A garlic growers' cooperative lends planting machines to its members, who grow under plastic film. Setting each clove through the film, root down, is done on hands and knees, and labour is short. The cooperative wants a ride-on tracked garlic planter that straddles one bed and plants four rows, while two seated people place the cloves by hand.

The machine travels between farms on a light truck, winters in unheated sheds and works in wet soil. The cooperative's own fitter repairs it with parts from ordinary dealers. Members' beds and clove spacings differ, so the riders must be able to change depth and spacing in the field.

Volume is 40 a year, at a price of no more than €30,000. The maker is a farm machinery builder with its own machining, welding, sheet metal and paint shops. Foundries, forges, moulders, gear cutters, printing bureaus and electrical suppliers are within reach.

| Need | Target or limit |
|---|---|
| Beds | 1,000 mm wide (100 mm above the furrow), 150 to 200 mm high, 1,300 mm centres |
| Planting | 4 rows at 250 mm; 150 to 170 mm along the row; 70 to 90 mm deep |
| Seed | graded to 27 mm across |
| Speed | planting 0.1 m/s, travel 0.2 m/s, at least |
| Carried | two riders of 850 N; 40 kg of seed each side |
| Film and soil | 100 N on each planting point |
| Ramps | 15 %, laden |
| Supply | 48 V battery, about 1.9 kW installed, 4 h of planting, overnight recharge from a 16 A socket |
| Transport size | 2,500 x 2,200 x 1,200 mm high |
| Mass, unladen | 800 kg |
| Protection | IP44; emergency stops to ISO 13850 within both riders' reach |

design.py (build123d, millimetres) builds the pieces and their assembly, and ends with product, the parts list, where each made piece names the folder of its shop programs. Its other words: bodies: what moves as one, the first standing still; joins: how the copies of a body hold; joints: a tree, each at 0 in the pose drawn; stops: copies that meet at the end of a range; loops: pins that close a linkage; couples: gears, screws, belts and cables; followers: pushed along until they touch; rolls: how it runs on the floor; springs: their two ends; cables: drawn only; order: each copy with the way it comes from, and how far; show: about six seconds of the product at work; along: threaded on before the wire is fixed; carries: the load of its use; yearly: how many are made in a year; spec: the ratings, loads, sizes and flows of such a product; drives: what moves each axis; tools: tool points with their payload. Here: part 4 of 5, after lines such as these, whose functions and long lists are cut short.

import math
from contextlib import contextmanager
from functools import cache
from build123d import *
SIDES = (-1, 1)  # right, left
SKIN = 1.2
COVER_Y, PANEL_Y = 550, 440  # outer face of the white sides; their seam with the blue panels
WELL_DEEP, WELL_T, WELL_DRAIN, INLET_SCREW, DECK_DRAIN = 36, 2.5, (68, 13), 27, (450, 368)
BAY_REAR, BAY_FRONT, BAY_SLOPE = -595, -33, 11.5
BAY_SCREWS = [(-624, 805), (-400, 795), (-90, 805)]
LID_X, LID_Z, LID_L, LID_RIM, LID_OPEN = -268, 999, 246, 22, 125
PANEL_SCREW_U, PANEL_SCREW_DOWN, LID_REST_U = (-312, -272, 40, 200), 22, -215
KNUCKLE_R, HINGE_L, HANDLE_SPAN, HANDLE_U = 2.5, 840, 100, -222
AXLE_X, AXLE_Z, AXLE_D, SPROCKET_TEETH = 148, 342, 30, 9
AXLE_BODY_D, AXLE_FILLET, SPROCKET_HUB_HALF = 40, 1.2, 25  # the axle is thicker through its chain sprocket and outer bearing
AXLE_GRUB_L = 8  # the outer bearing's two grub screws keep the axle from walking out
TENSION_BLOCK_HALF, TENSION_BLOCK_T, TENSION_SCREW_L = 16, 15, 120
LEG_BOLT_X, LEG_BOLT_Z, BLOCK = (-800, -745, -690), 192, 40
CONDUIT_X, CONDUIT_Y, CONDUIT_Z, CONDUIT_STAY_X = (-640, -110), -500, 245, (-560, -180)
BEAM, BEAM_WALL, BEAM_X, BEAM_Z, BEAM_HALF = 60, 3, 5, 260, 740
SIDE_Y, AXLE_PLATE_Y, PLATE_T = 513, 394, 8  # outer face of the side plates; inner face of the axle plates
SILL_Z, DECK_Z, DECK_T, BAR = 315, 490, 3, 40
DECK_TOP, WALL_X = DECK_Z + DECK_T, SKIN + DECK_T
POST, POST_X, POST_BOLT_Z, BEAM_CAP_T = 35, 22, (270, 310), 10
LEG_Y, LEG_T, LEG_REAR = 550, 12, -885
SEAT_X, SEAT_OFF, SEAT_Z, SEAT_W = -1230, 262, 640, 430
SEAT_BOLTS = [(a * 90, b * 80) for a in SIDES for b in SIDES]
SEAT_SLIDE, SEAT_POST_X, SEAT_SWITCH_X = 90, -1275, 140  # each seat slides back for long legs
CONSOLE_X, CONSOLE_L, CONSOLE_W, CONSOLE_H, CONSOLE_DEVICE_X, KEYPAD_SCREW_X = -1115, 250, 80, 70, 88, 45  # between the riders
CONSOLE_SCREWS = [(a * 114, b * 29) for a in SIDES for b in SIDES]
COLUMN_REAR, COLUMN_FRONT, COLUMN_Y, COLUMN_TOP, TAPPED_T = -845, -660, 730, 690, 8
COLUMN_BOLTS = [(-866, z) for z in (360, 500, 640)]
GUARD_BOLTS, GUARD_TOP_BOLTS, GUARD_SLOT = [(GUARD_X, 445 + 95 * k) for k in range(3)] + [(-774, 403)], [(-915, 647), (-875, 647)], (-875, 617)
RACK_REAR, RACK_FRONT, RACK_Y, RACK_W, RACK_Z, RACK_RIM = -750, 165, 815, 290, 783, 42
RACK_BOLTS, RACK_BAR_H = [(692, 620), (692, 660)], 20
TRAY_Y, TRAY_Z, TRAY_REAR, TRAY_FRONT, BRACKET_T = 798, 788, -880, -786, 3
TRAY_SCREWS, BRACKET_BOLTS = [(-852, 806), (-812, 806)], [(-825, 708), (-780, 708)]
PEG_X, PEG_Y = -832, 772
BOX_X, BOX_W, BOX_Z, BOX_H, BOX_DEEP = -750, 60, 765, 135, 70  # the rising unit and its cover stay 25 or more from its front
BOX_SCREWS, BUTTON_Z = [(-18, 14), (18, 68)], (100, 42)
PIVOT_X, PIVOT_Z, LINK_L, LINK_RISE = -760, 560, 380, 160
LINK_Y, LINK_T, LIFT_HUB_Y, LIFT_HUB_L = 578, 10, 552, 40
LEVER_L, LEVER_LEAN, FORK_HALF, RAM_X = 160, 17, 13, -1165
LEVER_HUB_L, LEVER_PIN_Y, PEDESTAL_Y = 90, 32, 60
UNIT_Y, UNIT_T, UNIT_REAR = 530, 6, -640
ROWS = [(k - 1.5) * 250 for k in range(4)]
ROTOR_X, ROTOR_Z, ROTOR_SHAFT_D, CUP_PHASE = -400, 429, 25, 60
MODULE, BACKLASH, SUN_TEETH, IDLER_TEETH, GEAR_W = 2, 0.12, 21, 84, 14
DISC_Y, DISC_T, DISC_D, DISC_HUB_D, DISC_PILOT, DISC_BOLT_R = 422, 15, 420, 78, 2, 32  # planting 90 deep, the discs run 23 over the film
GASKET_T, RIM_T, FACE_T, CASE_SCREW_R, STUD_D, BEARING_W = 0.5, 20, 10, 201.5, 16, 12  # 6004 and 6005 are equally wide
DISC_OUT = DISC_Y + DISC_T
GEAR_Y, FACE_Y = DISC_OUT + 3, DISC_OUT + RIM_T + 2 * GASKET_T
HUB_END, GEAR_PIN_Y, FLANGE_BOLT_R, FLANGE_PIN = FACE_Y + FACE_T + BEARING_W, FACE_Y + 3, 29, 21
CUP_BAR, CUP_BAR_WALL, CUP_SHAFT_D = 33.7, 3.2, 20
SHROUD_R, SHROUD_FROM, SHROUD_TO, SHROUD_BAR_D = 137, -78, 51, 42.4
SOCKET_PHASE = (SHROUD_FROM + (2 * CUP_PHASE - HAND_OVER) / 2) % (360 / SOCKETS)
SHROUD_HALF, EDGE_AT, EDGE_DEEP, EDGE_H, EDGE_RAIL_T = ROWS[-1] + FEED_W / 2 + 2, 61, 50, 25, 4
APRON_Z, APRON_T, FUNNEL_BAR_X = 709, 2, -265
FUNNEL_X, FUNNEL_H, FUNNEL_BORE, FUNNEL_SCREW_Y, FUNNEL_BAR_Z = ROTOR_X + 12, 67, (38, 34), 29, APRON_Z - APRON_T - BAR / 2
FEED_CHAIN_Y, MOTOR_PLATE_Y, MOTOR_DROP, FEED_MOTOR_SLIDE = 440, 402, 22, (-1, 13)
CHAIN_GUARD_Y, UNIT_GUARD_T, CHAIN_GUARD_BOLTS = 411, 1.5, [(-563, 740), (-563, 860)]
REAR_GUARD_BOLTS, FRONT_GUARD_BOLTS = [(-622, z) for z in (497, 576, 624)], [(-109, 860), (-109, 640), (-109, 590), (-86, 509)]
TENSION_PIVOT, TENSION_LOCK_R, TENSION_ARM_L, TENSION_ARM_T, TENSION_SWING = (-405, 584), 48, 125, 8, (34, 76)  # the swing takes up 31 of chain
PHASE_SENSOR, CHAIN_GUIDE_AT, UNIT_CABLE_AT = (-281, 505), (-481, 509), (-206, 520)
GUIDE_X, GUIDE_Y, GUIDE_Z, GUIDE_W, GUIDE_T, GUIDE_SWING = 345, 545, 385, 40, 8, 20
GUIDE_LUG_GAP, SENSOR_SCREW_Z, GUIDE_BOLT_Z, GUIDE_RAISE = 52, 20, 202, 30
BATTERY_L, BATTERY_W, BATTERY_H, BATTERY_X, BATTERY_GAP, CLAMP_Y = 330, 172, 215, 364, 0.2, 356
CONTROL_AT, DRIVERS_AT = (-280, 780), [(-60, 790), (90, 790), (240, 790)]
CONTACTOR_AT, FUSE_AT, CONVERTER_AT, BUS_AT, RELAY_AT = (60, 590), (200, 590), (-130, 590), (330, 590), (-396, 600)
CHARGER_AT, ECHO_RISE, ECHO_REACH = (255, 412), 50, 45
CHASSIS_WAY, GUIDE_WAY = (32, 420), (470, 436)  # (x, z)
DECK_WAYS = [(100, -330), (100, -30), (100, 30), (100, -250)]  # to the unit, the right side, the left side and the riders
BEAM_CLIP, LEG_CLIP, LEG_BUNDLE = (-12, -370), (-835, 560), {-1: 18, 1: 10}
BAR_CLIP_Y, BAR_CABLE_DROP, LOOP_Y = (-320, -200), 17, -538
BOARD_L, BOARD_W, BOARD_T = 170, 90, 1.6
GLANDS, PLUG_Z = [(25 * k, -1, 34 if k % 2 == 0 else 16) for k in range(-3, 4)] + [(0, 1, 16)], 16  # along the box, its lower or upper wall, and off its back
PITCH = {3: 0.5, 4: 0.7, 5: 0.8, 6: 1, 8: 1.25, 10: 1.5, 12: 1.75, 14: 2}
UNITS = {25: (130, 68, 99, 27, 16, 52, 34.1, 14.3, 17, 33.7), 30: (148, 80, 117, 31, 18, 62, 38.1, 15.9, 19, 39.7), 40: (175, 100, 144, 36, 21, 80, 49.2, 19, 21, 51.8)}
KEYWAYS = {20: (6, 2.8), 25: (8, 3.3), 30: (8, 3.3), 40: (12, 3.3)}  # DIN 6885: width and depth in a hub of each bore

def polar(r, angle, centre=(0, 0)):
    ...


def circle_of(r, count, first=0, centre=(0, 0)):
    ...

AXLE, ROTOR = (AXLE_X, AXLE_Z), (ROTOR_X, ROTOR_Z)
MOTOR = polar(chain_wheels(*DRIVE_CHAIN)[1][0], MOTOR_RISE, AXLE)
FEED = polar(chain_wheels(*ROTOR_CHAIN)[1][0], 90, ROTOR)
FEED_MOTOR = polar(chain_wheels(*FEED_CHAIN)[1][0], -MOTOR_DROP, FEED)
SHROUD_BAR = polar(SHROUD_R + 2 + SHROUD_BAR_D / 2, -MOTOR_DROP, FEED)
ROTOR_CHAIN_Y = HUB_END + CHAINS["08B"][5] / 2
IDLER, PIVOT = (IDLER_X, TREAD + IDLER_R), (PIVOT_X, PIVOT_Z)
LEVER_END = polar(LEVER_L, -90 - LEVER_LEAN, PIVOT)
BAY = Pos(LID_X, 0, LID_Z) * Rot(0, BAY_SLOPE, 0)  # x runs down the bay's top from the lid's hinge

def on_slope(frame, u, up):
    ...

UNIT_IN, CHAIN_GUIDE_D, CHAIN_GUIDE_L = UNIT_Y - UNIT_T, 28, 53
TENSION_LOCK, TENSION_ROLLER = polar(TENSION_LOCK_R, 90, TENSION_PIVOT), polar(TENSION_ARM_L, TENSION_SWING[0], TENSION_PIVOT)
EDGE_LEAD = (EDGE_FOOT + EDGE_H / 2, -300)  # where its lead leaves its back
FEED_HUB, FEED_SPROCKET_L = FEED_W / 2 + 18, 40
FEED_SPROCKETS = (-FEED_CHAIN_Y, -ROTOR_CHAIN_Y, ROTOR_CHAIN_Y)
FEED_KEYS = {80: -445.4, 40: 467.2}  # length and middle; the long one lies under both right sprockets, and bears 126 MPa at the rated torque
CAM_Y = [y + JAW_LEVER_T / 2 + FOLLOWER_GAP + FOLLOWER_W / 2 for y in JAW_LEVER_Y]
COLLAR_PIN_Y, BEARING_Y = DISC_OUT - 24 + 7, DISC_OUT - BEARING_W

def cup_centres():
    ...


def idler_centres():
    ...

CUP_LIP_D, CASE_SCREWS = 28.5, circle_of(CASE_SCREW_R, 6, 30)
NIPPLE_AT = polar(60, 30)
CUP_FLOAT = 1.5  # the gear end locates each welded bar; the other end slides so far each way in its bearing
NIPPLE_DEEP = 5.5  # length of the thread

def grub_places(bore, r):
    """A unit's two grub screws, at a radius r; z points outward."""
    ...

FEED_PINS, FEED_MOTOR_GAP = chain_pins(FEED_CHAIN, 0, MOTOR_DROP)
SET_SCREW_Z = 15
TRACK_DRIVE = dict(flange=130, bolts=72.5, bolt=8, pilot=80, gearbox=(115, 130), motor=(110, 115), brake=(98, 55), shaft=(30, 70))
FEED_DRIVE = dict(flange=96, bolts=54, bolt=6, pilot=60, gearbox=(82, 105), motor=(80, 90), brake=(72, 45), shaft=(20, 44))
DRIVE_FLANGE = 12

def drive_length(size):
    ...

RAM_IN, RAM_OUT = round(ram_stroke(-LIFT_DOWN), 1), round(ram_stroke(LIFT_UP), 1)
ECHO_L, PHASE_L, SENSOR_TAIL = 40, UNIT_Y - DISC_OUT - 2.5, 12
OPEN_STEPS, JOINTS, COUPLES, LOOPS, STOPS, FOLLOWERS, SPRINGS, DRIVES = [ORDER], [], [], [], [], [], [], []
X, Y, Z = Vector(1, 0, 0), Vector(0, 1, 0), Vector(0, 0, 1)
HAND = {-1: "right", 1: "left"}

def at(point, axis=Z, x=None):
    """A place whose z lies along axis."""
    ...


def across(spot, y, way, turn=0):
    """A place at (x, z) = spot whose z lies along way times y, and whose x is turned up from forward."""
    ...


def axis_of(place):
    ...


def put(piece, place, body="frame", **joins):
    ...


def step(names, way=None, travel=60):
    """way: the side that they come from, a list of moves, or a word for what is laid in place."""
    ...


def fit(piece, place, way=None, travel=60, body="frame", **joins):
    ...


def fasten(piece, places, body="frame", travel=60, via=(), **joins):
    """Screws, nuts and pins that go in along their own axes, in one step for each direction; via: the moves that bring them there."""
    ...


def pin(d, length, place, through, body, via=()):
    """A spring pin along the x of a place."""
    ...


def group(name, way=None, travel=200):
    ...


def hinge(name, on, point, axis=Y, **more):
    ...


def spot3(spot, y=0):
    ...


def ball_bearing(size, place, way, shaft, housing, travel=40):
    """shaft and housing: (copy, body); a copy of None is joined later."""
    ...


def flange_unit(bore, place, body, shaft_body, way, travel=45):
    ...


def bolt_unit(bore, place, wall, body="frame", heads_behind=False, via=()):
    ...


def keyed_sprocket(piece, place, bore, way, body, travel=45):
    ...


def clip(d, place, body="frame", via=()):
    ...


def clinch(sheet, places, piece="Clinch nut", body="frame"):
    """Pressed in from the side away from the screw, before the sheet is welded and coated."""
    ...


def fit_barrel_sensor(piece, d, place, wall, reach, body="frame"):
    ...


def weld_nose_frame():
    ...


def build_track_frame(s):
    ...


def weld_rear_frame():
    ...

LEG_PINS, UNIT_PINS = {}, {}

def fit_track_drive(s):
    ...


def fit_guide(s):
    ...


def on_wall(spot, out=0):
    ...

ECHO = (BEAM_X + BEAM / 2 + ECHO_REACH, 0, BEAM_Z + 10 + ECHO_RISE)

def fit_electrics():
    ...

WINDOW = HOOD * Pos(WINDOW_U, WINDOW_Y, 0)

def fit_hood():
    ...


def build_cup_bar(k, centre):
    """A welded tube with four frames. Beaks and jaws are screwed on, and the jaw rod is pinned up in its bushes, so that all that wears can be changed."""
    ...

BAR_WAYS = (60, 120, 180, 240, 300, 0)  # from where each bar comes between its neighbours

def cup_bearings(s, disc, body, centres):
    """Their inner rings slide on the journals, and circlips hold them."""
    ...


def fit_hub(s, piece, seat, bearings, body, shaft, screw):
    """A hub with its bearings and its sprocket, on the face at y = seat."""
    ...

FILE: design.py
def fit_gears(shaft, disc, centres, journals):
    """The case is open and lies outside the disc: with every beak plumb, the idlers drop into mesh."""
    sun = fit("Sun gear", across(ROTOR, GEAR_Y, 1), Y, 100, "unit")
    pin(6, 36, across(ROTOR, GEAR_PIN_Y, 1), [sun, shaft], "unit")
    gears = []
    for k, (centre, journal) in enumerate(zip(centres, journals), 1):
        bar = f"cup bar {k}"
        fit("Key 6x14", across(centre, GEAR_Y + GEAR_W / 2, 1) * Pos(CUP_SHAFT_D / 2 - 3.5, 0, 0) * Rot(0, 90, 0), X, 10, bar)
        gears.append(fit("Cup gear", across(centre, GEAR_Y, 1), Y, 30, bar))
        fit("Circlip", across(centre, GEAR_Y + GEAR_W, 1), Y, 10, bar, snap=journal)
    for k, spot in enumerate(idler_centres(), 1):
        name, mesh = f"idler gear {k}", math.degrees(math.atan2(spot[1] - ROTOR_Z, spot[0] - ROTOR_X))
        stud = fit("Idler stud", across(spot, DISC_OUT, 1), Y, 30, "rotor", press=disc)
        with group(name, Y, 40):
            place = across(spot, GEAR_Y, 1, ((SUN_TEETH + IDLER_TEETH) * mesh - 180) / IDLER_TEETH)
            idler = fit("Idler gear", place, body=name)
            ball_bearing(6004, place * Pos(0, 0, GEAR_W - BEARING_W), Y, (stud, "rotor"), (idler, name), 20)
        fit("Circlip", across(spot, GEAR_Y + GEAR_W, 1), Y, 10, "rotor", snap=stud)
        hinge(name, "rotor", spot3(spot, GEAR_Y))
        COUPLES.append({"follows": name, "drive": "rotor", "ratio": SUN_TEETH / IDLER_TEETH, "between": [idler, sun]})
        COUPLES.extend({"follows": f"cup bar {n + 1}", "drive": name, "ratio": -IDLER_TEETH / SUN_TEETH, "between": [gears[n], idler]} for n in ((2 * k - 3) % 6, 2 * k - 2))
    for piece, y in (("Case gasket", DISC_OUT), ("Gear case rim", DISC_OUT + GASKET_T), ("Case gasket", FACE_Y - GASKET_T), ("Gear case face", FACE_Y)):
        fit(piece, across(ROTOR, y, 1, CUP_PHASE), Y, 100, "rotor")
    fasten("Rim screw", [across(ROTOR, FACE_Y + FACE_T, 1, CUP_PHASE) * Pos(*spot, 0) for spot in CASE_SCREWS], "rotor")


def build_rotor():
    """Built on the gear disc, whose bearings hold the shaft and each bar as it is stood in."""
    own, centres, place = across(ROTOR, 0, 1), cup_centres(), across(ROTOR, DISC_Y, 1, CUP_PHASE)
    disc = fit("Gear disc", place, body="rotor")
    fasten("Grease nipple", [place * Pos(*NIPPLE_AT, 0) * Rot(180, 0, 0)], "rotor", 15)
    cup_bearings(1, disc, "rotor", centres)
    ball_bearing(6005, across(ROTOR, BEARING_Y, 1), Y, ("Rotor shaft-1", "unit"), (disc, "rotor"), 20)
    with group("rotor shaft", -Y, 110):
        shaft = fit("Rotor shaft", own, body="unit")
        for s, y in zip(SIDES, CAM_Y):
            with group(f"{HAND[s]} cam", Y * s, 320):
                hub = fit("Cam hub", own * Pos(0, 0, y), body="unit")
                fit("Cam", across(ROTOR, y, -1), -Y, 30, "unit", weld=hub)
            pin(6, 40, own * Pos(0, 0, y + 14), [hub, shaft], "unit")
        collar = fit("Shaft collar", own * Pos(0, 0, 24 - DISC_OUT) * Rot(180, 0, 0), -Y, 120, "unit")
        pin(6, 32, own * Pos(0, 0, -COLLAR_PIN_Y), [collar, shaft], "unit")
    journals = []
    for k, centre in enumerate(centres, 1):
        with group(f"cup bar {k}", [-Y * 38, Vector(spot3(polar(260, BAR_WAYS[k - 1])))]):
            journals.append(build_cup_bar(k, centre))
    with group("right disc", -Y, 120):
        right = fit("Rotor disc", across(ROTOR, -DISC_Y, -1, CUP_PHASE), body="right disc")
        cup_bearings(-1, right, "right disc", centres)
        wheels = {-1: fit_hub(-1, "Disc hub", DISC_OUT, [(DISC_OUT, -1), (HUB_END - BEARING_W, 1)], "right disc", shaft, "Screw M6x65")}
    for k, centre in enumerate(centres, 1):
        fit("Circlip", across(centre, -DISC_OUT - CUP_FLOAT, -1), -Y, 10, f"cup bar {k}", snap=f"Cup journal-{k}")
    fit_gears(shaft, disc, centres, journals)
    wheels[1] = fit_hub(1, "Case hub", FACE_Y + FACE_T, [(HUB_END - BEARING_W, 1)], "rotor", shaft, "Screw M6x30")
    for s, body in ((1, "rotor"), (-1, "right disc")):
        flange = fit("Shaft flange", across(ROTOR, s * UNIT_IN, -s, 90 - 90 * s), Y * s, 60, "unit")
        pin(6, 40, own * Pos(0, 0, s * (UNIT_IN - FLANGE_PIN)), [flange, shaft], "unit")
        hinge(body, "unit", spot3(ROTOR, s * DISC_Y))
    return wheels


EDGE = Pos(spot3(FEED)) * Rot(0, -EDGE_AT, 0)


def weld_unit_frame():
    tube = fit("Shroud bar", across(SHROUD_BAR, 0, 1, -90), body="unit")
    shroud = fit("Shroud", Pos(spot3(FEED)), Vector(-1, 0, 0.4), 100, "unit", weld=tube)
    fit("Edge rail", EDGE, EDGE.x_axis.direction, 40, "unit", weld=shroud)
    plate = fit("Motor plate", Pos(0, -MOTOR_PLATE_Y - 3, 0), -Y, 130, "unit", weld=tube)
    bar = fit("Funnel bar", Pos(FUNNEL_BAR_X, 0, FUNNEL_BAR_Z), -X, 60, "unit", weld=plate)
    apron = fit("Apron", Pos(), -X, 200, "unit", weld=bar)
    for s in SIDES:
        side = fit("Unit side plate", Pos(0, s * (UNIT_Y - UNIT_T / 2), 0), Y * s, 60, "unit", weld=[tube, bar, apron])
        UNIT_PINS[s] = [fit("Unit pin", across((PIVOT_X + LINK_L, PIVOT_Z + k * LINK_RISE), s * UNIT_Y, s), Y * s, 30, "unit", weld=side) for k in (0, 1)]
        for spot in BAY_SCREWS:
            fit("Cover post", across(spot, s * UNIT_Y, s), Y * s, 30, "unit", weld=side)


def chain_roller(name, place, screw):
    fit("Chain guide sleeve", place, body="unit")
    fit("Chain guide", place * Pos(0, 0, 0.3), -axis_of(place), 55, name)
    fasten(screw, [place * Pos(0, 0, CHAIN_GUIDE_L)], "unit", 75)
    hinge(name, "unit", place.position)


def fit_chain_guide(s):
    """Keeps the rear run on its sprocket when the rotor is jogged back."""
    with group(f"{HAND[s]} chain guide", [Y * -s * 18, -X * 200]):
        chain_roller(f"{HAND[s]} chain roller", across(CHAIN_GUIDE_AT, s * UNIT_IN, -s), "Sunk screw M8x70")
    fasten("Flange nut M8", [across(CHAIN_GUIDE_AT, s * UNIT_Y, s)], "unit", 20)


def fit_tensioner(s):
    with group(f"{HAND[s]} tensioner", [X * 20 - Z * 20, X * 300]):
        chain_roller(f"{HAND[s]} tension roller", across(TENSION_ROLLER, s * (UNIT_IN - TENSION_ARM_T), -s), "Sunk screw M8x60")
        fit("Tension arm", across(TENSION_PIVOT, s * (UNIT_IN - TENSION_ARM_T / 2), -1, TENSION_SWING[0]), Y * s, 20, "unit")
    fasten("Bolt M8x16", [across(TENSION_PIVOT, s * UNIT_Y, s)], "unit")
    fasten("Bolt M8x25", [across(TENSION_LOCK, s * UNIT_Y, s)], "unit")
    fasten("Flange nut M8", [across(TENSION_LOCK, s * (UNIT_IN - TENSION_ARM_T), -s)], "unit", 14)


def build_unit():
    with group("unit frame"):
        weld_unit_frame()
    step([put("Funnel", Pos(FUNNEL_X, y, APRON_Z), "unit") for y in ROWS], -Z, 100)
    fasten("Funnel screw", [Pos(FUNNEL_X, y + s * FUNNEL_SCREW_Y, APRON_Z) for y in ROWS for s in SIDES], "unit")
    seats = [across(FEED, s * UNIT_IN, -s) for s in SIDES]
    with group("feed shaft", Vector(-1, 0, 0.8).normalized(), 350):
        own = across(FEED, 0, 1)
        shaft = fit("Feed shaft", own, body="feed")
        for y in sorted(ROWS, key=abs):
            s = int(math.copysign(1, y))
            wheel = fit("Feed wheel", across(FEED, y, -s, SOCKET_PHASE), Y * s, 570 - abs(y), "feed")
            pin(6, 55, across(FEED, y - s * (FEED_HUB - 9), 1, SOCKET_PHASE), [wheel, shaft], "feed")
        for length, y in FEED_KEYS.items():
            fit(f"Key 8x{length}", own * Pos(ROTOR_SHAFT_D / 2 - 4, 0, y) * Rot(0, 90, 0), X, 15, "feed", press=shaft)
        large = []
        for y in FEED_SPROCKETS:
            s = int(math.copysign(1, y))
            name, lock = keyed_sprocket("Feed sprocket", across(FEED, y, -s), ROTOR_SHAFT_D, Y * s, "feed", 570 - abs(y))
            lock()
            large.append(name)
        for place in seats:
            flange_unit(ROTOR_SHAFT_D, place, "unit", "feed", -axis_of(place))
    for place in seats:
        bolt_unit(ROTOR_SHAFT_D, place, UNIT_T, "unit", heads_behind=True)
    place, turn = across(FEED_MOTOR, -MOTOR_PLATE_Y, -1), FEED_MOTOR_GAP - MOTOR_DROP
    with group("feed motor", [Y * 50, X * 150]):
        case, output = step([put("Feed motor", place, "unit"), put("Feed motor shaft", across(FEED_MOTOR, -MOTOR_PLATE_Y, -1, turn), "feed motor")])
    corners = [place * Pos(*spot, 0) for spot in circle_of(FEED_DRIVE["bolts"], 4, 45)]
    fasten("Bolt M6x25", [corner * Pos(0, 0, -DRIVE_FLANGE) * Rot(180, 0, 0) for corner in corners], "unit", 285)
    fasten("Flange nut M6", [corner * Pos(0, 0, 6) for corner in corners], "unit", 20)
    small, lock = keyed_sprocket("Feed motor sprocket", across(FEED_MOTOR, -FEED_CHAIN_Y, 1, turn), FEED_DRIVE["shaft"][0], [-Y * 40, X * 150], "feed motor")
    lock()
    chain = fit("Feed chain", across(FEED, -FEED_CHAIN_Y, -1, -MOTOR_DROP), "opened", body="unit")
    hinge("feed", "unit", spot3(FEED))
    hinge("feed motor", "unit", spot3(FEED_MOTOR, -MOTOR_PLATE_Y))
    COUPLES.append({"follows": "feed motor", "drive": "feed", "between": [small, large[0]], "belt": chain})
    DRIVES.append({"joint": "feed", "by": [case, output], "rated": 170, "peak": 340, "speed": 45, "brake": True})
    fit("Safety edge", EDGE, axis_of(EDGE), 60, "unit", glue="Edge rail-1")
    fit_barrel_sensor("Phase sensor", 12, across(PHASE_SENSOR, -UNIT_Y, -1), UNIT_T, PHASE_L, "unit")
    for y in BAR_CLIP_Y:
        clip(10, at((FUNNEL_BAR_X + BAR / 2, y, FUNNEL_BAR_Z - BAR_CABLE_DROP), X, Z), "unit")
    for s in SIDES:
        fit_chain_guide(s)
    with group("rotor", -Z, 300):
        wheels = build_rotor()
    for s, body, driver in ((-1, "right disc", large[1]), (1, "rotor", large[2])):
        fasten("Bolt M8x16", [across(spot, s * UNIT_Y, s) for spot in circle_of(FLANGE_BOLT_R, 3, 90, ROTOR)], "unit")
        chain = fit("Rotor chain", across(ROTOR, s * ROTOR_CHAIN_Y, -1, 90), "opened", body="unit")
        COUPLES.append({"follows": body, "drive": "feed", "between": [wheels[s], driver], "belt": chain})
        fit_tensioner(s)
        fit(f"{HAND[s].capitalize()} chain guard", Pos(), Z, 420, "unit")
        fasten("Bolt M6x12", [across(spot, s * (UNIT_IN - UNIT_GUARD_T), -s) for spot in CHAIN_GUARD_BOLTS], "unit", 30)
    fit("Unit grommet", across(UNIT_CABLE_AT, -UNIT_IN, -1), -Y, 15, "unit")
    for piece, way, bolts in (("Rear guard", -X, REAR_GUARD_BOLTS), ("Front guard", X, FRONT_GUARD_BOLTS)):
        with group(piece.lower(), way, 90):
            guard = fit(piece, Pos(), body="unit")
            clinch(guard, [across(spot, s * (UNIT_IN - UNIT_GUARD_T), -s) for s in SIDES for spot in bolts], body="unit")
        fasten("Bolt M6x12", [across(spot, s * UNIT_Y, s) for s in SIDES for spot in bolts], "unit")


def fit_rock_shaft():
    own = across(PIVOT, 0, 1)
    with group("lift lever", X, 200):
        hub = fit("Lever hub", own * Pos(0, 0, -LEVER_HUB_L / 2), body="lift arms")
        for s in SIDES:
            fit("Lift lever", across(PIVOT, s * (FORK_HALF + 3), -1, -90 - LEVER_LEAN), Y * s, 40, "lift arms", weld=hub)
    shaft = fit("Rock shaft", own, Y, 1200, "lift arms")
    for s in SIDES:
        pin(10, 50, own * Pos(0, 0, s * LEVER_PIN_Y), [hub, shaft], "lift arms")
    return shaft


def fit_lift():
    own, ram = across(PIVOT, 0, 1), Pos(RAM_X, 0, LEVER_END[1])
    seats = [(across(PIVOT, s * (LEG_Y - LEG_T), -s, 90), LEG_T) for s in SIDES] + [(across(PIVOT, PEDESTAL_Y, 1, 90), PLATE_T)]
    for place, wall in seats:
        flange_unit(AXLE_D, place, "frame", "lift arms", axis_of(place))
        bolt_unit(AXLE_D, place, wall, via=[X * 200])
    case, rod = step([put("Actuator case", ram, "actuator"), put("Actuator rod", ram, "lift")], [X * 45, -Y * 120])
    shaft = fit_rock_shaft()
    for spot, body in (((RAM_X, LEVER_END[1]), "frame"), (LEVER_END, "lift arms")):
        place = across(spot, -FORK_HALF - 6, -1)
        fasten("Ram pin", [place], body)
        fit("E clip", place * Pos(0, 0, -2 * FORK_HALF - 13.5) * Rot(0, 0, 90), Z, 20, body)
    with group("planting unit", Z, 700):
        build_unit()
    for s in SIDES:
        out, link_body = Y * s, f"{HAND[s]} link"
        lower, upper = [(PIVOT_X + LINK_L, PIVOT_Z + k * LINK_RISE) for k in (0, 1)]
        root = (PIVOT_X, PIVOT_Z + LINK_RISE)
        with group(f"{HAND[s]} lift arm", out, 60):
            hub = fit("Arm hub", across(PIVOT, s * LIFT_HUB_Y, s), body="lift arms")
            arm = fit("Lift arm", across(PIVOT, s * (LINK_Y + LINK_T / 2), -1), out, 30, "lift arms", weld=hub)
            fasten("Bush 20", [across(lower, s * LINK_Y, -s)], "lift arms", 20, press=arm)
        pin(10, 50, own * Pos(0, 0, s * (LIFT_HUB_Y + 12)) * Rot(0, 0, 180), [hub, shaft], "lift arms")
        with group(link_body, out, 40):
            link_name = fit("Upper link", across(root, s * (LINK_Y + LINK_T / 2), -1), body=link_body)
            fasten("Bush 20", [across(spot, s * LINK_Y, -s) for spot in (root, upper)], link_body, 20, press=link_name)
        for spots, body in (([lower, upper], "unit"), ([root], "frame")):
            fasten("Washer M10", [across(spot, s * (LINK_Y + LINK_T + 0.4), s) for spot in spots], body, 20)
            fasten("Bolt M10x20", [across(spot, s * (LINK_Y + LINK_T + 2.9), s) for spot in spots], body, 30)
        hinge(link_body, "frame", spot3(root, s * LINK_Y))
        LOOPS.append({"between": [link_body, "unit"], "at": list(spot3(upper, s * LINK_Y)), "axis": [0, 1, 0]})
    hinge("lift arms", "frame", spot3(PIVOT))
    hinge("unit", "lift arms", spot3(lower))
    hinge("actuator", "frame", ram.position)
    JOINTS.append({"name": "lift", "type": "slide", "on": "actuator", "moves": "lift", "at": list(spot3(LEVER_END)), "axis": [1, 0, 0], "range": [RAM_IN, RAM_OUT]})
    LOOPS.append({"between": ["lift", "lift arms"], "at": list(spot3(LEVER_END)), "axis": [0, 1, 0]})
    STOPS.extend({"joint": "lift", "at": end, "between": [rod, case]} for end in (RAM_IN, RAM_OUT))
    DRIVES.append({"joint": "lift", "by": [case, rod], "rated": 6800, "peak": 6800, "speed": 13, "brake": True})


def fit_bay_cover():
    up = axis_of(BAY)
    lid = BAY * Pos(0, 0, KNUCKLE_R) * Rot(0, LID_OPEN, 0) * Pos(0, 0, -KNUCKLE_R)
    with group("bay cover", Z, 350):
        with group("bay top"):
            panel = fit("Bay front panel", BAY, body="unit")
            leaves = step([put("Hinge fixed leaf", BAY, "unit", weld=panel), put("Hinge moving leaf", lid, "lid")], up, 30)
            fit("Lid", lid, -axis_of(lid), 40, "lid", weld=leaves[1])
            fit("Lid handle", lid * Pos(HANDLE_U, 0, 0), axis_of(lid), 30, "lid")
            fasten("Cover screw", [lid * Pos(HANDLE_U, s * HANDLE_SPAN / 2, -SKIN) * Rot(180, 0, 0) for s in SIDES], "lid")
        for s in SIDES:
            turn = Rot(0, 0, 90 - 90 * s)
            spots = [on_slope(BAY, u, -PANEL_SCREW_DOWN) for u in PANEL_SCREW_U] + [on_slope(BAY, LID_REST_U, -LID_RIM - 5)]
            with group(f"{HAND[s]} bay side", Y * s, 60):
                side = fit(f"{HAND[s].capitalize()} bay side", Pos(), body="unit")
                fit("Bay rear cap", Pos(BAY_REAR + SKIN / 2, 0, 0) * turn, -X, 30, "unit", weld=side)
                fit("Bay front cap", Pos(BAY_FRONT - SKIN / 2, 0, 0) * turn, X, 30, "unit", weld=side)
                clinch(side, [across(spot, s * (PANEL_Y + SKIN), s) for spot in spots], body="unit")
            rest = fasten("Screw M6x10", [across(spots[-1], s * PANEL_Y, -s)], "unit", 20)
            fasten("Cover screw", [across(spot, s * (PANEL_Y - SKIN), -s) for spot in spots[2:4]], "unit", 20)
        fit("Bay rear panel", BAY, up, 60, "unit")
        fasten("Cover screw", [across(spot, s * (PANEL_Y - SKIN), -s) for s in SIDES for spot in spots[:2]], "unit", 20)
    fasten("Cover screw", [across(spot, s * COVER_Y, s) for s in SIDES for spot in BAY_SCREWS], "unit")
    hinge("lid", "unit", (BAY * Pos(0, 0, KNUCKLE_R)).position, range=[-LID_OPEN, 0])
    STOPS.extend([{"joint": "lid", "at": 0, "between": leaves}, {"joint": "lid", "at": -LID_OPEN, "between": ["Lid-1", rest[0]]}])

def fit_rider_side(s):
    hand, out, turn = HAND[s], Y * s, Rot(0, 0, 90 - 90 * s)
    box = Pos(BOX_X, s * (LEG_Y - LEG_T), BOX_Z) * turn
    with group(f"{hand} switch box", -out, 40):
        fit("Switch box", box)
        for piece, z in zip(("Stop button", "Key switch" if s < 0 else "Lift switch"), BUTTON_Z):
            face = box * Pos(0, -BOX_DEEP, z) * Rot(90, 0, 0)
            fasten(piece, [face])
            fasten("Panel nut M22", [face * Pos(0, 0, -3) * Rot(180, 0, 0)], travel=75)
    fasten("Tapping screw", [across((BOX_X + x, BOX_Z + z), s * LEG_Y, s) for x, z in BOX_SCREWS])
    with group(f"{hand} column", out, 200):
        column = fit(f"{hand.capitalize()} column", Pos())
        clinch(column, [across(spot, s * (COLUMN_Y - 3), -s) for spot in GUARD_BOLTS])
        fit("Nut plate", Pos(COLUMN_FRONT - 3 - TAPPED_T / 2, 0, 0) * turn, -X, 30, weld=column)
        fit("Column top", Pos(0, 0, COLUMN_TOP - TAPPED_T / 2) * Rot(90 - 90 * s, 0, 0), Z, 30, weld=column)
    fasten("Bolt M8x16", [across(spot, s * (LEG_Y + 3), s) for spot in COLUMN_BOLTS])
    with group(f"{hand} tray bracket", Z, 100):
        bracket = fit(f"{hand.capitalize()} tray bracket", Pos())
        fit("Guard tab", Pos(0, s * (COLUMN_Y - 3), 0), -Z, weld=bracket)
    fasten("Bolt M8x16", [Pos(x, s * y, COLUMN_TOP + BRACKET_T) for x, y in BRACKET_BOLTS])
    fit("Side guard" if s < 0 else "Left side guard", Pos(), out, 130)
    fasten("Bolt M6x12", [across(spot, s * (COLUMN_Y + 2), s) for spot in GUARD_BOLTS + GUARD_TOP_BOLTS])
    fit("Seat", Pos(SEAT_X, s * SEAT_OFF, SEAT_Z), Z, 100)
    fasten("Bolt M8x20", [at((SEAT_X + x, s * SEAT_OFF + y, SEAT_Z - 6), -Z) for x, y in SEAT_BOLTS])


def fit_console():
    base = Pos(CONSOLE_X, 0, SEAT_Z)
    face = base * Pos(0, 0, CONSOLE_H)
    fit("Unit grommet", base * Pos(0, 0, -6), Z, 15)
    with group("console", Z, 60):
        fit("Console", base)
        fit("Keypad", face, Z, 30)
        fasten("Screw M4x10", [face * Pos(s * KEYPAD_SCREW_X, 0, -3) * Rot(180, 0, 0) for s in SIDES], travel=75)
        for s, piece in zip(SIDES, ("Start button", "Joystick")):
            fasten(piece, [face * Pos(s * CONSOLE_DEVICE_X, 0, 0)])
            fasten("Panel nut M22", [face * Pos(s * CONSOLE_DEVICE_X, 0, -3) * Rot(180, 0, 0)], travel=75)
    fasten("Tapping screw", [base * Pos(*spot, -6) * Rot(180, 0, 0) for spot in CONSOLE_SCREWS])


def fit_tray_and_racks():
    with group("seed tray", Z, 100):
        tray = fit("Seed tray", Pos(0, 0, TRAY_Z))
        clinch(tray, [across(spot, s * (TRAY_Y - 2), -s) for s in SIDES for spot in TRAY_SCREWS])
        step([put("Peg plate", Pos(PEG_X, s * PEG_Y, TRAY_Z), weld=tray) for s in SIDES], -Z, 40)
        step([put("Tray peg", Pos(PEG_X, s * PEG_Y, TRAY_Z + 2)) for s in SIDES], Z, 40)
        fasten("Bolt M8x20", [at((PEG_X, s * PEG_Y, TRAY_Z - 6), -Z) for s in SIDES])
    fasten("Cover screw", [across(spot, s * (TRAY_Y + BRACKET_T), s) for s in SIDES for spot in TRAY_SCREWS])
    for s in SIDES:
        post_y = s * (BEAM_HALF + BEAM_CAP_T + POST / 2)
        with group(f"{HAND[s]} rack", Y * s, 200):
            rack = fit("Rack", Pos(0, s * RACK_Y, RACK_Z))
            rail = fit("Rack rail", Pos(POST_X, s * RACK_Y, RACK_Z - POST / 2), -Z, weld=rack)
            post = fit("Rack post", Pos(POST_X, post_y, 0), -Z, weld=rail)
            fasten("Post sleeve", [across((POST_X, z), post_y, s) for z in POST_BOLT_Z], weld=post)
            fit("Rack bar", Pos(0, s * (RACK_Y + RACK_W / 2 - 7), RACK_Z), -Z, weld=rack)
            fit("Rack bracket", Pos(COLUMN_FRONT + 3, 0, 0) * Rot(0, 0, 90 - 90 * s), -Z, weld=rack)
        fasten("Bolt M10x45", [across((POST_X, z), post_y + s * POST / 2, s) for z in POST_BOLT_Z])
        fasten("Bolt M8x20", [at((COLUMN_FRONT + 6, s * y, z), X) for y, z in RACK_BOLTS])


with group("nose frame"):
    weld_nose_frame()
for side in SIDES:
    build_track_frame(side)
with group("rear frame", Z, 100):
    weld_rear_frame()
fasten("Bolt M12x30", [across((x, LEG_BOLT_Z), side * (LEG_Y - LEG_T), -side) for side in SIDES for x in LEG_BOLT_X])
for side in SIDES:
    fit_track_drive(side)
    fit_guide(side)
fit_electrics()
fit_hood()
fit_lift()
fit_bay_cover()
fit_console()
for side in SIDES:
    fit_rider_side(side)
fit_tray_and_racks()


# ---------------------------------------------------------------- wiring
# 48 V: four 12 V 100 Ah batteries in series, 16 mm2, through the 100 A fuse and the 150 A contactor to the distribution block (10 A planting, 45 A rated, 95 A peak).
#   Its fused ways feed the two track drivers (20 A, 40 A peak, 6 mm2), the feed driver (5 A, 10 A to start; a stone that holds it at 5 A trips it) and the lift actuator (5 A, 1.5 mm2).
#   Each driver's motor lead carries three phases (4 mm2 to the tracks, 1.5 mm2 to the feed), the Hall encoder and the 48 V 0.4 A brake, which holds without power.
#   The charger (15 A) and the converter hang between fuse and contactor.
# Key: its first contact (neutral and run) switches the converter on by its remote input, so that at off nothing draws current; the second (run) tells the controller that it may travel and plant.
# 12 V 5 A: converter to J1 of the controller. It feeds the ultrasonic height sensor (J4), the rotor's phase switch (J3), the console and seat switches (J2) and the safety relay (J7).
# Stops: both stop buttons lie in both channels of the safety relay, and the shroud's safety edge in the first. Without software, its output drops the contactor's 0.5 A coil
#   and the drivers' enable (J7, J8), which sets the brakes, in 0.1 s. It stays open until the start button is pressed and let go, and only if the contactor's mirror contact has closed.
# Driving: the console's joystick (forward, back, left, right; let go, it stops) and keypad (speed, spacing, depth, plant, jog back, steer by the bed) speak CAN through the rear harness (J2).
#   So does the actuator's own driver, with its end switches and position. The rear harness also carries the key's second contact, both seat switches and the lift selector.
# 5 V 0.5 A: regulator on the controller, for its processor, CAN to the three drivers (J8) and the Hall sensors of the two bed guides (J5, J6).
# Up to the block the leads are single cores, red and black; every other cable has its cores, out and back, in one sheath, and is drawn as that sheath
CABLES = []
RED, DARK = "red rubber", "black rubber"


def cable(d, finish, *way):
    """way: corners, each rounded at a little over three diameters; a body's name says what carries the corners after it."""
    body, corners = "frame", []
    for item in way:
        if isinstance(item, str):
            body = item
        else:
            corners.append((body, Vector(item)))
    headings = [(b - a).normalized() for (_, a), (_, b) in zip(corners, corners[1:])]
    through = [(*corners[0], headings[0])]
    for (body, corner), before, after in zip(corners[1:-1], headings, headings[1:]):
        reach = 3.05 * d * math.tan(math.radians(before.get_angle(after)) / 2)
        through += [(body, corner - before * reach, before), (body, corner + after * reach, after)]
    through.append((*corners[-1], headings[-1]))
    kept = [now for now, last in zip(through, [None] + through) if last is None or (now[1] - last[1]).dot(now[2]) > 0.5]
    CABLES.append({"d": d, "finish": finish, "through": [[body, [round(v, 2) for v in spot], [round(v, 4) for v in heading]] for body, spot, heading in kept]})


def off_wall(spot, x):
    return Vector(x, spot.Y, spot.Z)


def at_level(spot, z):
    return Vector(spot.X, spot.Y, z)


def wall_point(unit, x, y, z):
    return (on_wall(unit) * Pos(x, y, z)).position


def post(a, y):
    return Vector(BATTERY_X + a * (BATTERY_W / 2 + BATTERY_GAP + 55), y, DECK_TOP + BATTERY_H + 5.5)


def wire_pack():
    inner, outer = [BATTERY_L / 2 + BATTERY_GAP + s * 125 for s in SIDES]
    for s in SIDES:
        rear, front = post(-1, s * outer), post(1, s * outer)
        cable(9, RED, rear + X * 9, rear + X * 55, rear + (105, 0, 27), front + (-105, 0, 27), front - X * 55, front - X * 9)
    cable(9, RED, post(1, -inner) + Y * 9, post(1, inner) - Y * 9)
    plus, minus = post(-1, inner) - X * 9, post(-1, -inner) - X * 9
    fuse_in, fuse_out = [wall_point(FUSE_AT, 0, y, 42) for y in (26, -26)]
    contact_in, contact_out = [wall_point(CONTACTOR_AT, 0, y, 72) for y in (-20, 20)]
    bus_plus, bus_minus = wall_point(BUS_AT, -18, 36, 44), wall_point(BUS_AT, 18, -36, 44)
    cable(9, RED, plus, off_wall(plus, 155), (155, fuse_in.Y, plus.Z), off_wall(fuse_in, 155), fuse_in)
    cable(9, RED, fuse_out, off_wall(fuse_out, 125), off_wall(contact_in, 125), contact_in)
    cable(9, RED, contact_out, off_wall(contact_out, 115), (115, contact_out.Y, 685), (115, bus_plus.Y, 685), off_wall(bus_plus, 115), bus_plus)
    cable(9, DARK, minus, off_wall(minus, 166), (166, minus.Y, bus_minus.Z), off_wall(bus_minus, 166), bus_minus)
    charger, inlet = Vector(CHARGER_AT[0] - 108, CHARGER_AT[1], DECK_TOP + 110), wall_point(CONVERTER_AT, 20, 45, 16)
    cable(6, RED, charger + Z * 4, off_wall(charger + Z * 4, 110), (110, charger.Y, 520), (fuse_out.X - 6, 260, 520), (fuse_out.X - 6, 260, fuse_out.Z), fuse_out + (-6, 7, 0))
    cable(6, DARK, charger - Z * 4, off_wall(charger - Z * 4, 125), (bus_minus.X - 4, 400, bus_minus.Z), bus_minus + (-4, 8, 0))
    cable(4, RED, contact_in + (-6, -7, 0), (contact_in.X - 6, -20, contact_in.Z), (inlet.X, -20, 655), at_level(inlet + Y * 3, 655), inlet + Y * 3)
    cable(4, DARK, bus_minus + (-4, 0, -8), (bus_minus.X - 4, bus_minus.Y, 508), (bus_minus.X - 4, -60, 508), (inlet.X, -60, 648), at_level(inlet - Y * 3, 648), inlet - Y * 3)


def to_board(d, k, *way):
    """A cable from the controller's k-th plug, out through its gland."""
    x, wall, z = GLANDS[k]
    rise = [wall_point(CONTROL_AT, x, wall * 62, z)] if z != PLUG_Z else []
    cable(d, DARK, wall_point(CONTROL_AT, x, wall * BOARD_W / 2, (PLUG_Z + z) / 2), *rise, *way)


def under_gland(k, z):
    return at_level(wall_point(CONTROL_AT, GLANDS[k][0], 0, GLANDS[k][2]), z)


def to_chassis_way(u, v):
    """Down through the deck and out through the right side plate, at its own place (u, v) in the bundle."""
    (x, y), (way_x, way_z) = DECK_WAYS[0], CHASSIS_WAY
    return [(x + u, y + v, 545), (x + u, y + v, way_z - u), (way_x - v, y + v, way_z - u), (way_x - v, LOOP_Y, way_z - u)]


def to_riders(u, v):
    """Down through the deck, through the clip on the front beam, and back inside the conduit, at its own place (u, v) in the bundle."""
    (x, y), (clip_x, clip_y), top = DECK_WAYS[3], BEAM_CLIP, BEAM_Z + BEAM / 2 + 11.5
    return [(x + v, y - u, 545), (x + v, y - u, 350 - v), (clip_x + u, y - u - 20, top + 18 - v), (clip_x + u, y - 80, top - v), (clip_x + u, clip_y - 60, top - v), (clip_x + u - 38, CONDUIT_Y - u, 290 - v),
            (CONDUIT_X[1] + 32, CONDUIT_Y - u, CONDUIT_Z - v), (CONDUIT_X[0] - 40, CONDUIT_Y - u, CONDUIT_Z - v)]


def slack_loop(out):
    return [(out - 58, LOOP_Y, 335 - out / 2), (out - 58, LOOP_Y, 250 - out), (-128 - out, LOOP_Y, 250 - out), "unit", (-128 - out, LOOP_Y, 400 - out / 2), (-172 - out / 2, LOOP_Y - 2, 445 - out)]


BAR_CABLE = (FUNNEL_BAR_X + BAR / 2 + 7.5, FUNNEL_BAR_Z - BAR_CABLE_DROP)


def into_unit(aside):
    x, z = UNIT_CABLE_AT[0] + aside, UNIT_CABLE_AT[1]
    return [(x, -562, z), (x, -480, z), (x, -480, 630), (BAR_CABLE[0] + aside, -385, 645)]


def up_the_leg(s, u, v):
    """From under the footboard's edge through the leg's clip to the lower switch in the box."""
    y, clip_y = s * (LEG_Y - LEG_T - 42) + v, s * (LEG_Y - LEG_T - LEG_BUNDLE[s] / 2 - 2.5) + v
    x = LEG_CLIP[0] + u
    return [(-775 + u, y, CONDUIT_Z + u), (-775 + u, y, 380), (x, clip_y, 460), (x, clip_y, 640), (BOX_X + u, y, 720), (BOX_X + u, y, BOX_Z + BUTTON_Z[1] - 9.4)]


def from_console(u, v, z):
    """From the keypad's socket down through the console's plate."""
    return [(CONSOLE_X + u, v, SEAT_Z + CONSOLE_H - 20), (CONSOLE_X + u, v, z)]


def wire_drives():
    feed, right, left = DRIVERS_AT
    for driver, way, out in ((feed, (-18, 12), 88), (right, (-18, -12), 101), (left, (18, 12), 138)):
        start, end = wall_point(BUS_AT, *way, 44), wall_point(driver, 28, -85, 17)
        cable(10, DARK, start, off_wall(start, out), (out, end.Y, 668), at_level(end, 668), end)
    for s, driver, (x, y) in zip(SIDES, (right, left), DECK_WAYS[1:]):
        start = wall_point(driver, -28, -85, 17)
        cable(12, DARK, start, at_level(start, 661), (x - 5, y, 661 - 30 * (s > 0)), (x - 5, y, MOTOR[1]), spot3(MOTOR, y), spot3(MOTOR, s * (AXLE_PLATE_Y - drive_length(TRACK_DRIVE) - 14)))
    start, socket = wall_point(feed, -28, -85, 17), drive_length(FEED_DRIVE) + 14 - MOTOR_PLATE_Y
    cable(10, DARK, start, at_level(start, 670), (95, -200, 670), (95, -325, 640), *to_chassis_way(-5.3, 5.3), *slack_loop(0), *into_unit(0),
          spot3(BAR_CABLE, -345), spot3(BAR_CABLE, -100), spot3(FEED_MOTOR, -100), spot3(FEED_MOTOR, socket))
    start, end = wall_point(BUS_AT, 18, -12, 44), Vector(RAM_X + 225, -12, LEVER_END[1] + 66)
    cable(8, DARK, start, off_wall(start, 170), (170, -246, 600), (104, -246, 600), *to_riders(-4, 2), (-740, -470, CONDUIT_Z), (-775, -420, 280), (-775, -50, 280), (-775, -50, end.Z), (-860, -50, end.Z),
          "actuator", end + X * 35, end)
    end = Vector(RAM_X + 60, -38, LEVER_END[1] + 30)
    cable(5, DARK, *from_console(4, -4, 560), (end.X, -66, 540), "actuator", end - Y * 28, end)
    inlet, gland = WINDOW * Pos(0, 0, -WELL_DEEP - 20), Vector(CHARGER_AT[0] - 70, CHARGER_AT[1], DECK_TOP + 258)
    cable(7, DARK, gland, at_level(gland, 800), (150, 375, 815), (inlet * Pos(-75, -10, 0)).position, (inlet * Pos(-45, 0, 0)).position, (inlet * Pos(-18, 0, 0)).position)
    spout = WINDOW * Pos(*WELL_DRAIN, -WELL_DEEP - WELL_T - 14)
    cable(9, DARK, spout.position, (spout * Pos(0, 0, -40)).position, (300, DECK_DRAIN[1], 640), (*DECK_DRAIN, 560), (*DECK_DRAIN, 460))  # the well's drain hose


def relay_socket(x, end, z):
    return wall_point(RELAY_AT, x, 65 * end, z)


def wire_stops():
    supply, remote, stops, edge, out = relay_socket(11, 1, 50), relay_socket(-11, 1, 50), relay_socket(11, -1, 50), relay_socket(-11, -1, 50), relay_socket(11, -1, 20)
    coil, wake = wall_point(CONTACTOR_AT, -27, 0, 30), wall_point(CONVERTER_AT, 0, 0, 32)
    to_board(5, 6, under_gland(6, 655), (60, -215, 655), (60, -235, 692), (70, supply.Y + 30, 700), at_level(supply, 700), supply)
    cable(4, DARK, remote, at_level(remote, 715), (85, -400, 715), (85, wake.Y, 690), off_wall(wake, 85), wake)
    cable(5, DARK, out, at_level(out, 505), (60, -380, 505), (60, -5, 505), (coil.X, -5, 540), (coil.X, -5, coil.Z), coil)
    cable(7, DARK, stops, at_level(stops, 510), (135, stops.Y, 510), (135, -330, 600), (96, -254, 600), *to_riders(4, -2.5), *up_the_leg(-1, -3.6, -3.6))
    lead, x = (EDGE * Pos(*EDGE_LEAD, -EDGE_DEEP / 2)).position, SHROUD_BAR[0] + SHROUD_BAR_D / 2 + 8
    cable(4, DARK, edge, at_level(edge, 520), (105, edge.Y, 520), (105, -380, 580), (105, -335, 580), *to_chassis_way(5.3, -5.3), *slack_loop(7.5), *into_unit(-7.5), (x, lead.Y, 715), (x, lead.Y, 865),
          lead - axis_of(EDGE) * 22, lead)
    cable(7, DARK, *up_the_leg(-1, 3.6, 3.6)[::-1], (-812, -440, 248), (-812, 440, 248), *up_the_leg(1, 0, 0))
    for s in SIDES:
        low, high = [Vector(BOX_X, s * (LEG_Y - LEG_T - BOX_DEEP + 40), BOX_Z + z) for z in BUTTON_Z[::-1]]
        cable(4, DARK, low, low + Y * s * 18, high + Y * s * 18, high)


def wire_controls():
    outlet = wall_point(CONVERTER_AT, -20, 45, 16)
    to_board(6, 0, under_gland(0, 655), (70, -355, 655), (70, outlet.Y, 660), at_level(outlet, 660), outlet)
    to_board(7, 1, under_gland(1, 640), (104, -300, 630), (104, -254, 615), *to_riders(3.5, 4.5), *up_the_leg(-1, 3.6, -3.6))
    to_board(5, 2, under_gland(2, 600), (95, -335, 570), *to_chassis_way(-5.3, -5.3), *slack_loop(13),
             (PHASE_SENSOR[0] + 45, -560, PHASE_SENSOR[1] - 15), spot3(PHASE_SENSOR, -560), spot3(PHASE_SENSOR, -UNIT_Y - SENSOR_TAIL))
    x, y = DECK_WAYS[1]
    to_board(5, 3, under_gland(3, 520), (x + 6, y - 6, 520), (x + 6, y - 6, 450), (ECHO[0], 0, 380), Vector(ECHO) + Z * SENSOR_TAIL)
    for s, k, (x, y) in zip(SIDES, (4, 5), DECK_WAYS[1:]):
        (way_x, way_z), back = GUIDE_WAY, Vector(GUIDE_X + GUIDE_LUG_GAP / 2 + 22, s * GUIDE_Y, GUIDE_Z)
        loop = [(way_x, s * GUIDE_Y, way_z), (450, s * GUIDE_Y, 400), (450, s * 570, 270), (410, s * 590, 270), (415, back.Y, back.Z)]  # it hangs in a drip loop
        to_board(5, k, under_gland(k, 470 + 14 * k), (x + 7, y + 5, 470 + 14 * k), (x + 7, y + 5, way_z), (way_x, y + 5, way_z), *loop, back)
    sockets = [wall_point(driver, x, 85, 17) for driver in DRIVERS_AT for x in (-28, 28)]
    to_board(5, 7, under_gland(7, 900), at_level(sockets[0], 900), sockets[0])
    for start, end in zip(sockets[1::2], sockets[2::2]):
        cable(5, DARK, start, at_level(start, 900), at_level(end, 900), end)
    cable(7, DARK, *up_the_leg(-1, -3.6, 3.6)[::-1], (-800, -450, 256), (-800, -36, 256), (SEAT_POST_X, -36, 256), (SEAT_POST_X, -36, 545), (SEAT_POST_X + 80, -36, 545), *from_console(-4, -4, 545)[::-1])
    for s, u in zip(SIDES, (4, -4)):
        seat, device = Vector(SEAT_X + SEAT_SWITCH_X, s * SEAT_OFF, SEAT_Z), Vector(CONSOLE_X + s * CONSOLE_DEVICE_X, 0, SEAT_Z + CONSOLE_H - 40)
        cable(5, DARK, *from_console(u, 4, 590), (seat.X, s * 120, 560), at_level(seat, 590), seat)
        cable(4, DARK, device, device - Z * 18, (CONSOLE_X + s * 40, 0, device.Z - 18), (CONSOLE_X + s * 40, 0, device.Z + 28), (CONSOLE_X + s * 11, 0, device.Z + 28))


wire_pack()
wire_drives()
wire_stops()
wire_controls()


# ---------------------------------------------------------------- the pieces
STEEL, STRONG, SHEET, C45, FREE = "mild steel S235", "structural steel S355", "steel DC01", "steel C45", "free-cutting steel 11SMnPb30"
INOX, ALU, GEAR_STEEL = "stainless steel 304", "aluminium 6061-T6", "case-hardening steel 16MnCr5"
WEAR, ALLOY = "wear steel 450 HB", "alloy steel 42CrMo4"  # the alloy bar is bought quenched and tempered to 30 HRC, and the 304 bar cold drawn
WHITE, BLUE, BLACK, GREY, ZINC, BLACKENED = "#e6e8e5 paint", "#3564a4 paint", "#14181f paint", "#55585e paint", "zinc steel", "blackened steel"
HINGE = "weld-on continuous stop hinge 840 x 36 x 1, opens 125 degrees"
TRACK_MOTOR = "brushless planetary gear motor 48 V 750 W, 80:1, 37.5 rpm, 170 N m, with spring brake and Hall encoder"
PLANTING_MOTOR = "brushless planetary gear motor 48 V 200 W, 120:1, 25 rpm, 55 N m, with spring brake and Hall encoder"
ACTUATOR = "electric linear actuator 48 V, 6800 N, 13 mm/s, stroke 100, self-locking, push only, with CAN driver, end switches and position feedback"  # its rod pulls out freely, so the unit rides over a stone
UCFL205, UCFL206 = "oval flanged bearing unit UCFL205, sealed, shaft 25, bolts 99 apart", "oval flanged bearing unit UCFL206, sealed, shaft 30, bolts 117 apart"
UCFL208 = "oval flanged bearing unit UCFL208, sealed, shaft 40, bolts 144 apart"
ENCLOSURE = "polycarbonate enclosure 200 x 150 x 55, IP66, with brass inserts and eight threaded entries"


def made(material, finish, *names, **more):
    return {name: {"folder": name.lower().replace(" ", "_"), "material": material, "finish": finish, **more} for name in names}


def bought(name, material, finish, grams, threads=None):
    return {"bought": name, "material": material, "finish": finish, "grams": grams, **({"threads": threads} if threads else {})}


def tapped(d, start, end, pitch=None):
    return {"male": False, "d": d, "pitch": pitch or PITCH[d], "from": list(start), "to": list(end)}


def threaded(d, start, end, pitch=None):
    return {**tapped(d, (0, 0, start), (0, 0, end), pitch), "male": True}


def flange_bolt_entry(d, length):
    grade = "10.9" if d == 12 else "8.8"
    return bought(f"serrated hex flange bolt M{d} x {length}, class {grade}, zinc plated, DIN 6921", f"steel, class {grade}", ZINC, round(d * d * (length + 2.9 * d) / 160, 1), [threaded(d, -PITCH[d] / 2, -length)])


def spring_pin_entry(d, length):
    return bought(f"slotted spring pin ISO 8752 {d} x {length}, heavy duty", "spring steel", BLACKENED, round(d * d * length / 255, 1))


def hub_sprocket(chain, teeth, bore, hub, grams):
    return bought(f"sprocket {chain}-1, {teeth} teeth, bore {bore}, keyway {KEYWAYS[bore][0]}", C45, "steel", grams, [tapped(6, (0, hub / 2, SET_SCREW_Z), (0, bore / 2, SET_SCREW_Z))])


def rubber_grommet(hole, t):
    return {**bought(f"rubber grommet for a {hole} mm hole, {hole} x {hole - 6}, {t} mm panel", "rubber EPDM", "black rubber", round(hole * (t + 4) / 70, 1)), "flexible": True}


PIECES = {
    **made(SHEET, WHITE, "Left hood side", "Right hood side", "Hood front strip", "Hood rear cap", "Left bay side", "Right bay side", "Bay rear cap", "Bay front cap",
           "Left tray bracket", "Right tray bracket", "Seed tray", "Guide flag"),
    **made(STEEL, WHITE, "Peg plate", "Guard tab"),
    **made(SHEET, BLUE, "Nose panel", "Hood top", "Bay front panel", "Bay rear panel", "Lid"),
    **made(STEEL, GREY, "Bumper", "Bumper stay"),
    **made(STEEL, BLACK, "Rack", "Rack rail", "Rack post", "Post sleeve", "Rack bracket", "Left column", "Right column", "Column top", "Nut plate", "Side guard", "Left side guard", "Rack bar",
           "Cheek plate", "Conduit", "Conduit stay", "Guard lug", "Jack lug", "Console plate", "Front guard", "Apron", "Edge rail",
           "Left track cheek", "Right track cheek", "Leg block", "Front beam", "Echo bracket", "Beam cap", "Beam foot", "Sprocket guard", "Nose side plate", "Axle plate",
           "Nose beam", "Rear bearer", "Front bearer", "Chain wall", "Deck", "Battery kerb", "Bulkhead", "Leg plate", "Rear beam", "Spine", "Seat post", "Seat beam",
           "Step arm", "Step rail", "Pedestal", "Footboard", "Seat plate", "Ram lug", "Arm hub", "Lever hub", "Lift arm", "Upper link", "Lift lever", "Guide lug",
           "Guide hub", "Guide stop", "Unit side plate", "Cover post", "Rear guard", "Shroud bar", "Funnel bar", "Shroud", "Motor plate", "Battery clamp",
           "Axle end plate", "Chain tray", "Left chain guard", "Right chain guard"),
    **made(STEEL, BLACK, "Tension lug", threads=[tapped(10, (-5, 12, 0), (5, 12, 0))]),
    **made(STRONG, BLACK, "Wheel hub", "Idler disc", "Centre disc", "Sprocket hub", "Unit pin", "Leg pin", "Guide arm", "Guide foot"),
    **made(WEAR, BLACK, "Track sprocket"),
    **made(WEAR, ZINC, "Cam"),
    **made(C45, BLACK, "Track roller"),
    **made(STEEL, ZINC, "Tension block", "Axle spacer", "Cam hub", "Tension arm"),
    **made(FREE, ZINC, "Tray peg", "Labyrinth cap", "Ram pin", "Guide spindle", "Shaft flange", "Shaft collar", "Idler stud", "Chain guide sleeve"),
    **made(ALLOY, ZINC, "Drive axle", "Rock shaft"),
    **made(C45, ZINC, "Feed shaft", "Rotor shaft"),
    **made(C45, BLACKENED, "Wheel axle"),
    **made(GEAR_STEEL, BLACKENED, "Cup gear", "Sun gear", "Idler gear"),
    **made(INOX, INOX, "Guide pivot", "Cup shaft", "Cup journal", "Gear journal", "Cup frame", "Cup ear", "Beak", "Jaw", "Jaw rod", "Jaw block", "Jaw lever", "Spring anchor", "Jaw spring", "Stretched jaw spring"),
    **made(ALU, "black anodised", "Rotor disc", "Gear disc", "Gear case rim", "Gear case face"),
    **made(ALU, "aluminium", "Disc hub", "Case hub"),
    **made("rubber NBR", "black rubber", "Case gasket"),
    **made("HDPE", "white plastic", "Feed wheel", "Guide roller", "Chain guide", "Funnel"),
    **made("PA12", "black plastic", "Switch box", "Console", "Charging well"),
    **made("FR4", "green plastic", "Controller board"),
    "Track": bought("rubber crawler track 180 x 72 x 37, steel cord and core bars", "rubber NR", "#35302d rubber", 21000),
    "Seat": bought("low-back pan seat 430 wide, vinyl on foam, with seat switch", "foam", "#2b3036 plastic", 4500, [tapped(8, (*spot, 0), (*spot, 20)) for spot in SEAT_BOLTS]),
    "Window trim": bought("edge trim, U section, for 1.2 mm sheet", "rubber EPDM", "black rubber", 20),
    "Hinge fixed leaf": bought(HINGE, STEEL, BLUE, 260),
    "Hinge moving leaf": bought(HINGE, STEEL, BLUE, 170),
    "Lid handle": bought("bow handle 100 mm, with brass inserts M6", "PA6", "black plastic", 25, [tapped(6, (0, s * HANDLE_SPAN / 2, 0), (0, s * HANDLE_SPAN / 2, 12)) for s in SIDES]),
    "Track motor": bought(TRACK_MOTOR, "aluminium", "dark grey paint", 11500),
    "Track motor shaft": bought(TRACK_MOTOR, "steel", "steel", 900),
    "Feed motor": bought(PLANTING_MOTOR, "aluminium", "dark grey paint", 5200),
    "Feed motor shaft": bought(PLANTING_MOTOR, "steel", "steel", 350),
    "Actuator case": bought(ACTUATOR, "aluminium", "dark grey paint", 6000),
    "Actuator rod": bought(ACTUATOR, INOX, INOX, 800),
    "Drive chain": bought("roller chain 12B-1, 42 links, with connecting link", "steel", "steel", 920),
    "Rotor chain": bought("roller chain 08B-1, 104 links, with connecting link", "steel", "steel", 930),
    "Feed chain": bought("roller chain 08B-1, 80 links, with connecting link", "steel", "steel", 710),
    "Axle sprocket": hub_sprocket("12B", 25, AXLE_BODY_D, 80, 2130),
    "Motor sprocket": hub_sprocket("12B", 15, 30, 70, 1000),
    "Feed sprocket": hub_sprocket("08B", 50, 25, 70, 2550),
    "Feed motor sprocket": hub_sprocket("08B", 15, 20, 45, 330),
    "Disc sprocket": bought("plate sprocket 08B-1, 25 teeth, bore 41, four holes", C45, "steel", 350),
    "Flange unit 40": bought(UCFL208, "cast iron", "black paint", 980),
    "Flange unit 40 outer ring": bought(UCFL208, "bearing steel 100Cr6", "bright steel", 341),
    "Flange unit 40 inner ring": bought(UCFL208, "bearing steel 100Cr6", "bright steel", 275,
                                        [tapped(8, outside.position, inside.position, 1) for outside, inside in zip(grub_places(40, UNITS[40][-1] / 2), grub_places(40, 20))]),
    "Flange unit 40 grub screw": bought("socket set screw M8 x 1 x 8, supplied in the UCFL208", "steel", BLACKENED, 2, [threaded(8, 0, -AXLE_GRUB_L, 1)]),
    "Flange unit 30": bought(UCFL206, "cast iron", "black paint", 620),
    "Flange unit 30 outer ring": bought(UCFL206, "bearing steel 100Cr6", "bright steel", 170),
    "Flange unit 30 inner ring": bought(UCFL206, "bearing steel 100Cr6", "bright steel", 140),
    "Flange unit 25": bought(UCFL205, "cast iron", "black paint", 430),
    "Flange unit 25 outer ring": bought(UCFL205, "bearing steel 100Cr6", "bright steel", 105),
    "Flange unit 25 inner ring": bought(UCFL205, "bearing steel 100Cr6", "bright steel", 86),
    # Every ball bearing is of the 2RS kind, with a lip seal on each side
    "Bearing 6204 inner": {"bought": "BEARING 6204"},
    "Bearing 6204 outer": {"bought": "BEARING 6204"},
    "Bearing 6005 inner": {"bought": "BEARING 6005"},
    "Bearing 6005 outer": {"bought": "BEARING 6005"},
    "Bearing 6004 inner": {"bought": "BEARING 6004"},
    "Bearing 6004 outer": {"bought": "BEARING 6004"},
    "Bearing 608 inner": {"bought": "BEARING 608"},
    "Bearing 608 outer": {"bought": "BEARING 608"},
    "Wheel seal": bought("rotary shaft seal 25 x 47 x 7, type AS, nbr", "rubber NBR", "black rubber", 18),
    "Bush 20": bought("flanged composite bush 20 x 23 x 11.5, flange 30", "steel with bronze and PTFE", "bronze", 12),
    "Bush 12": bought("flanged composite bush 12 x 14 x 7, flange 20", "steel with bronze and PTFE", "bronze", 3),
    "Key 12x50": bought("parallel key DIN6885 A 12 x 8 x 50, steel C45", C45, "steel", 36),
    "Key 8x45": bought("parallel key DIN6885 A 8 x 7 x 45, steel C45", C45, "steel", 19),
    "Key 8x80": bought("parallel key DIN6885 A 8 x 7 x 80, steel C45", C45, "steel", 34),
    "Key 8x40": bought("parallel key DIN6885 A 8 x 7 x 40, steel C45", C45, "steel", 17),
    "Key 6x14": bought("square-ended parallel key DIN6885 B 6 x 6 x 14, steel C45", C45, "steel", 4),
    "Jaw bush": bought("flanged polymer bush 12 x 14 x 5, flange 20, dry running", "POM", "black plastic", 0.5),
    "Conduit bush": bought("push-in end bush for 1 inch steel tube", "PA6", "black plastic", 4),
    "Circlip": bought("shaft circlip DIN 471 20 x 1.2, groove 19 x 1.3", "spring steel", "blackened spring steel", 1.3),
    "Grease nipple": bought("grease nipple M6, DIN 71412 A, straight", ZINC, ZINC, 3.1, [threaded(6, -NIPPLE_DEEP, 0)]),
    "Flange nut M6": bought("serrated flange nut M6, class 8, zinc plated, DIN 6923", "steel, class 8", ZINC, 3.6, [tapped(6, (0, 0, 0), (0, 0, 6))]),
    "Flange nut M8": bought("serrated flange nut M8, class 8, zinc plated, DIN 6923", "steel, class 8", ZINC, 7.9, [tapped(8, (0, 0, 0), (0, 0, 8))]),
    "Bolt M14x45": {"bought": "ISO4017 M14x45"},
    "Jack screw": {"bought": "ISO4017 M8x45"},
    "Nut M8": {"bought": "ISO4032 M8"},
    "Beak screw": {"bought": "ISO7380 M5x8", "finish": INOX},
    "Funnel screw": {"bought": "ISO7380 M5x12", "finish": INOX},
    "Sunk screw M8x60": {"bought": "ISO10642 M8x60", "finish": ZINC},
    "Sunk screw M8x70": {"bought": "ISO10642 M8x70", "finish": ZINC},
    "Bolt M14x40": {"bought": "ISO4017 M14x40"},
    "Tension screw": {"bought": f"ISO4017 M10x{TENSION_SCREW_L}"},
    "Cover screw": {"bought": "ISO7380 M6x10"},
    "Nose screw": {"bought": "ISO7380 M6x16", "finish": BLUE},
    "Rim screw": {"bought": "ISO10642 M5x40", "finish": ZINC},
    "Hood screw": {"bought": "ISO7380 M6x10", "finish": BLUE},
    "Set screw M6x10": {"bought": "ISO4026 M6x10"},
    "Tapping screw": {"bought": "TAPPING 4.2x25"},
    "Inlet screw": {"bought": "TAPPING 4.2x13"},
    "Clamp rod": {"bought": "ROD M8x250"},
    "Lock nut M14": {"bought": "ISO7040 M14"},
    "Lock nut M12": {"bought": "ISO7040 M12"},
    "Nut M10": {"bought": "ISO4032 M10"},
    "Clinch nut": {"bought": "CLINCH M6"},
    "Small clinch nut": {"bought": "CLINCH M5"},
    "Rivet nut": bought("blind rivet nut M6, reduced head, sheet 0.5-3, steel", "zinc steel", ZINC, 3.4, [tapped(6, (0, 0, -7.4), (0, 0, -13.9))]),
    "Washer M10": bought("large washer ISO7093 M10, 30 x 2.5, zinc steel", "steel", ZINC, 12),
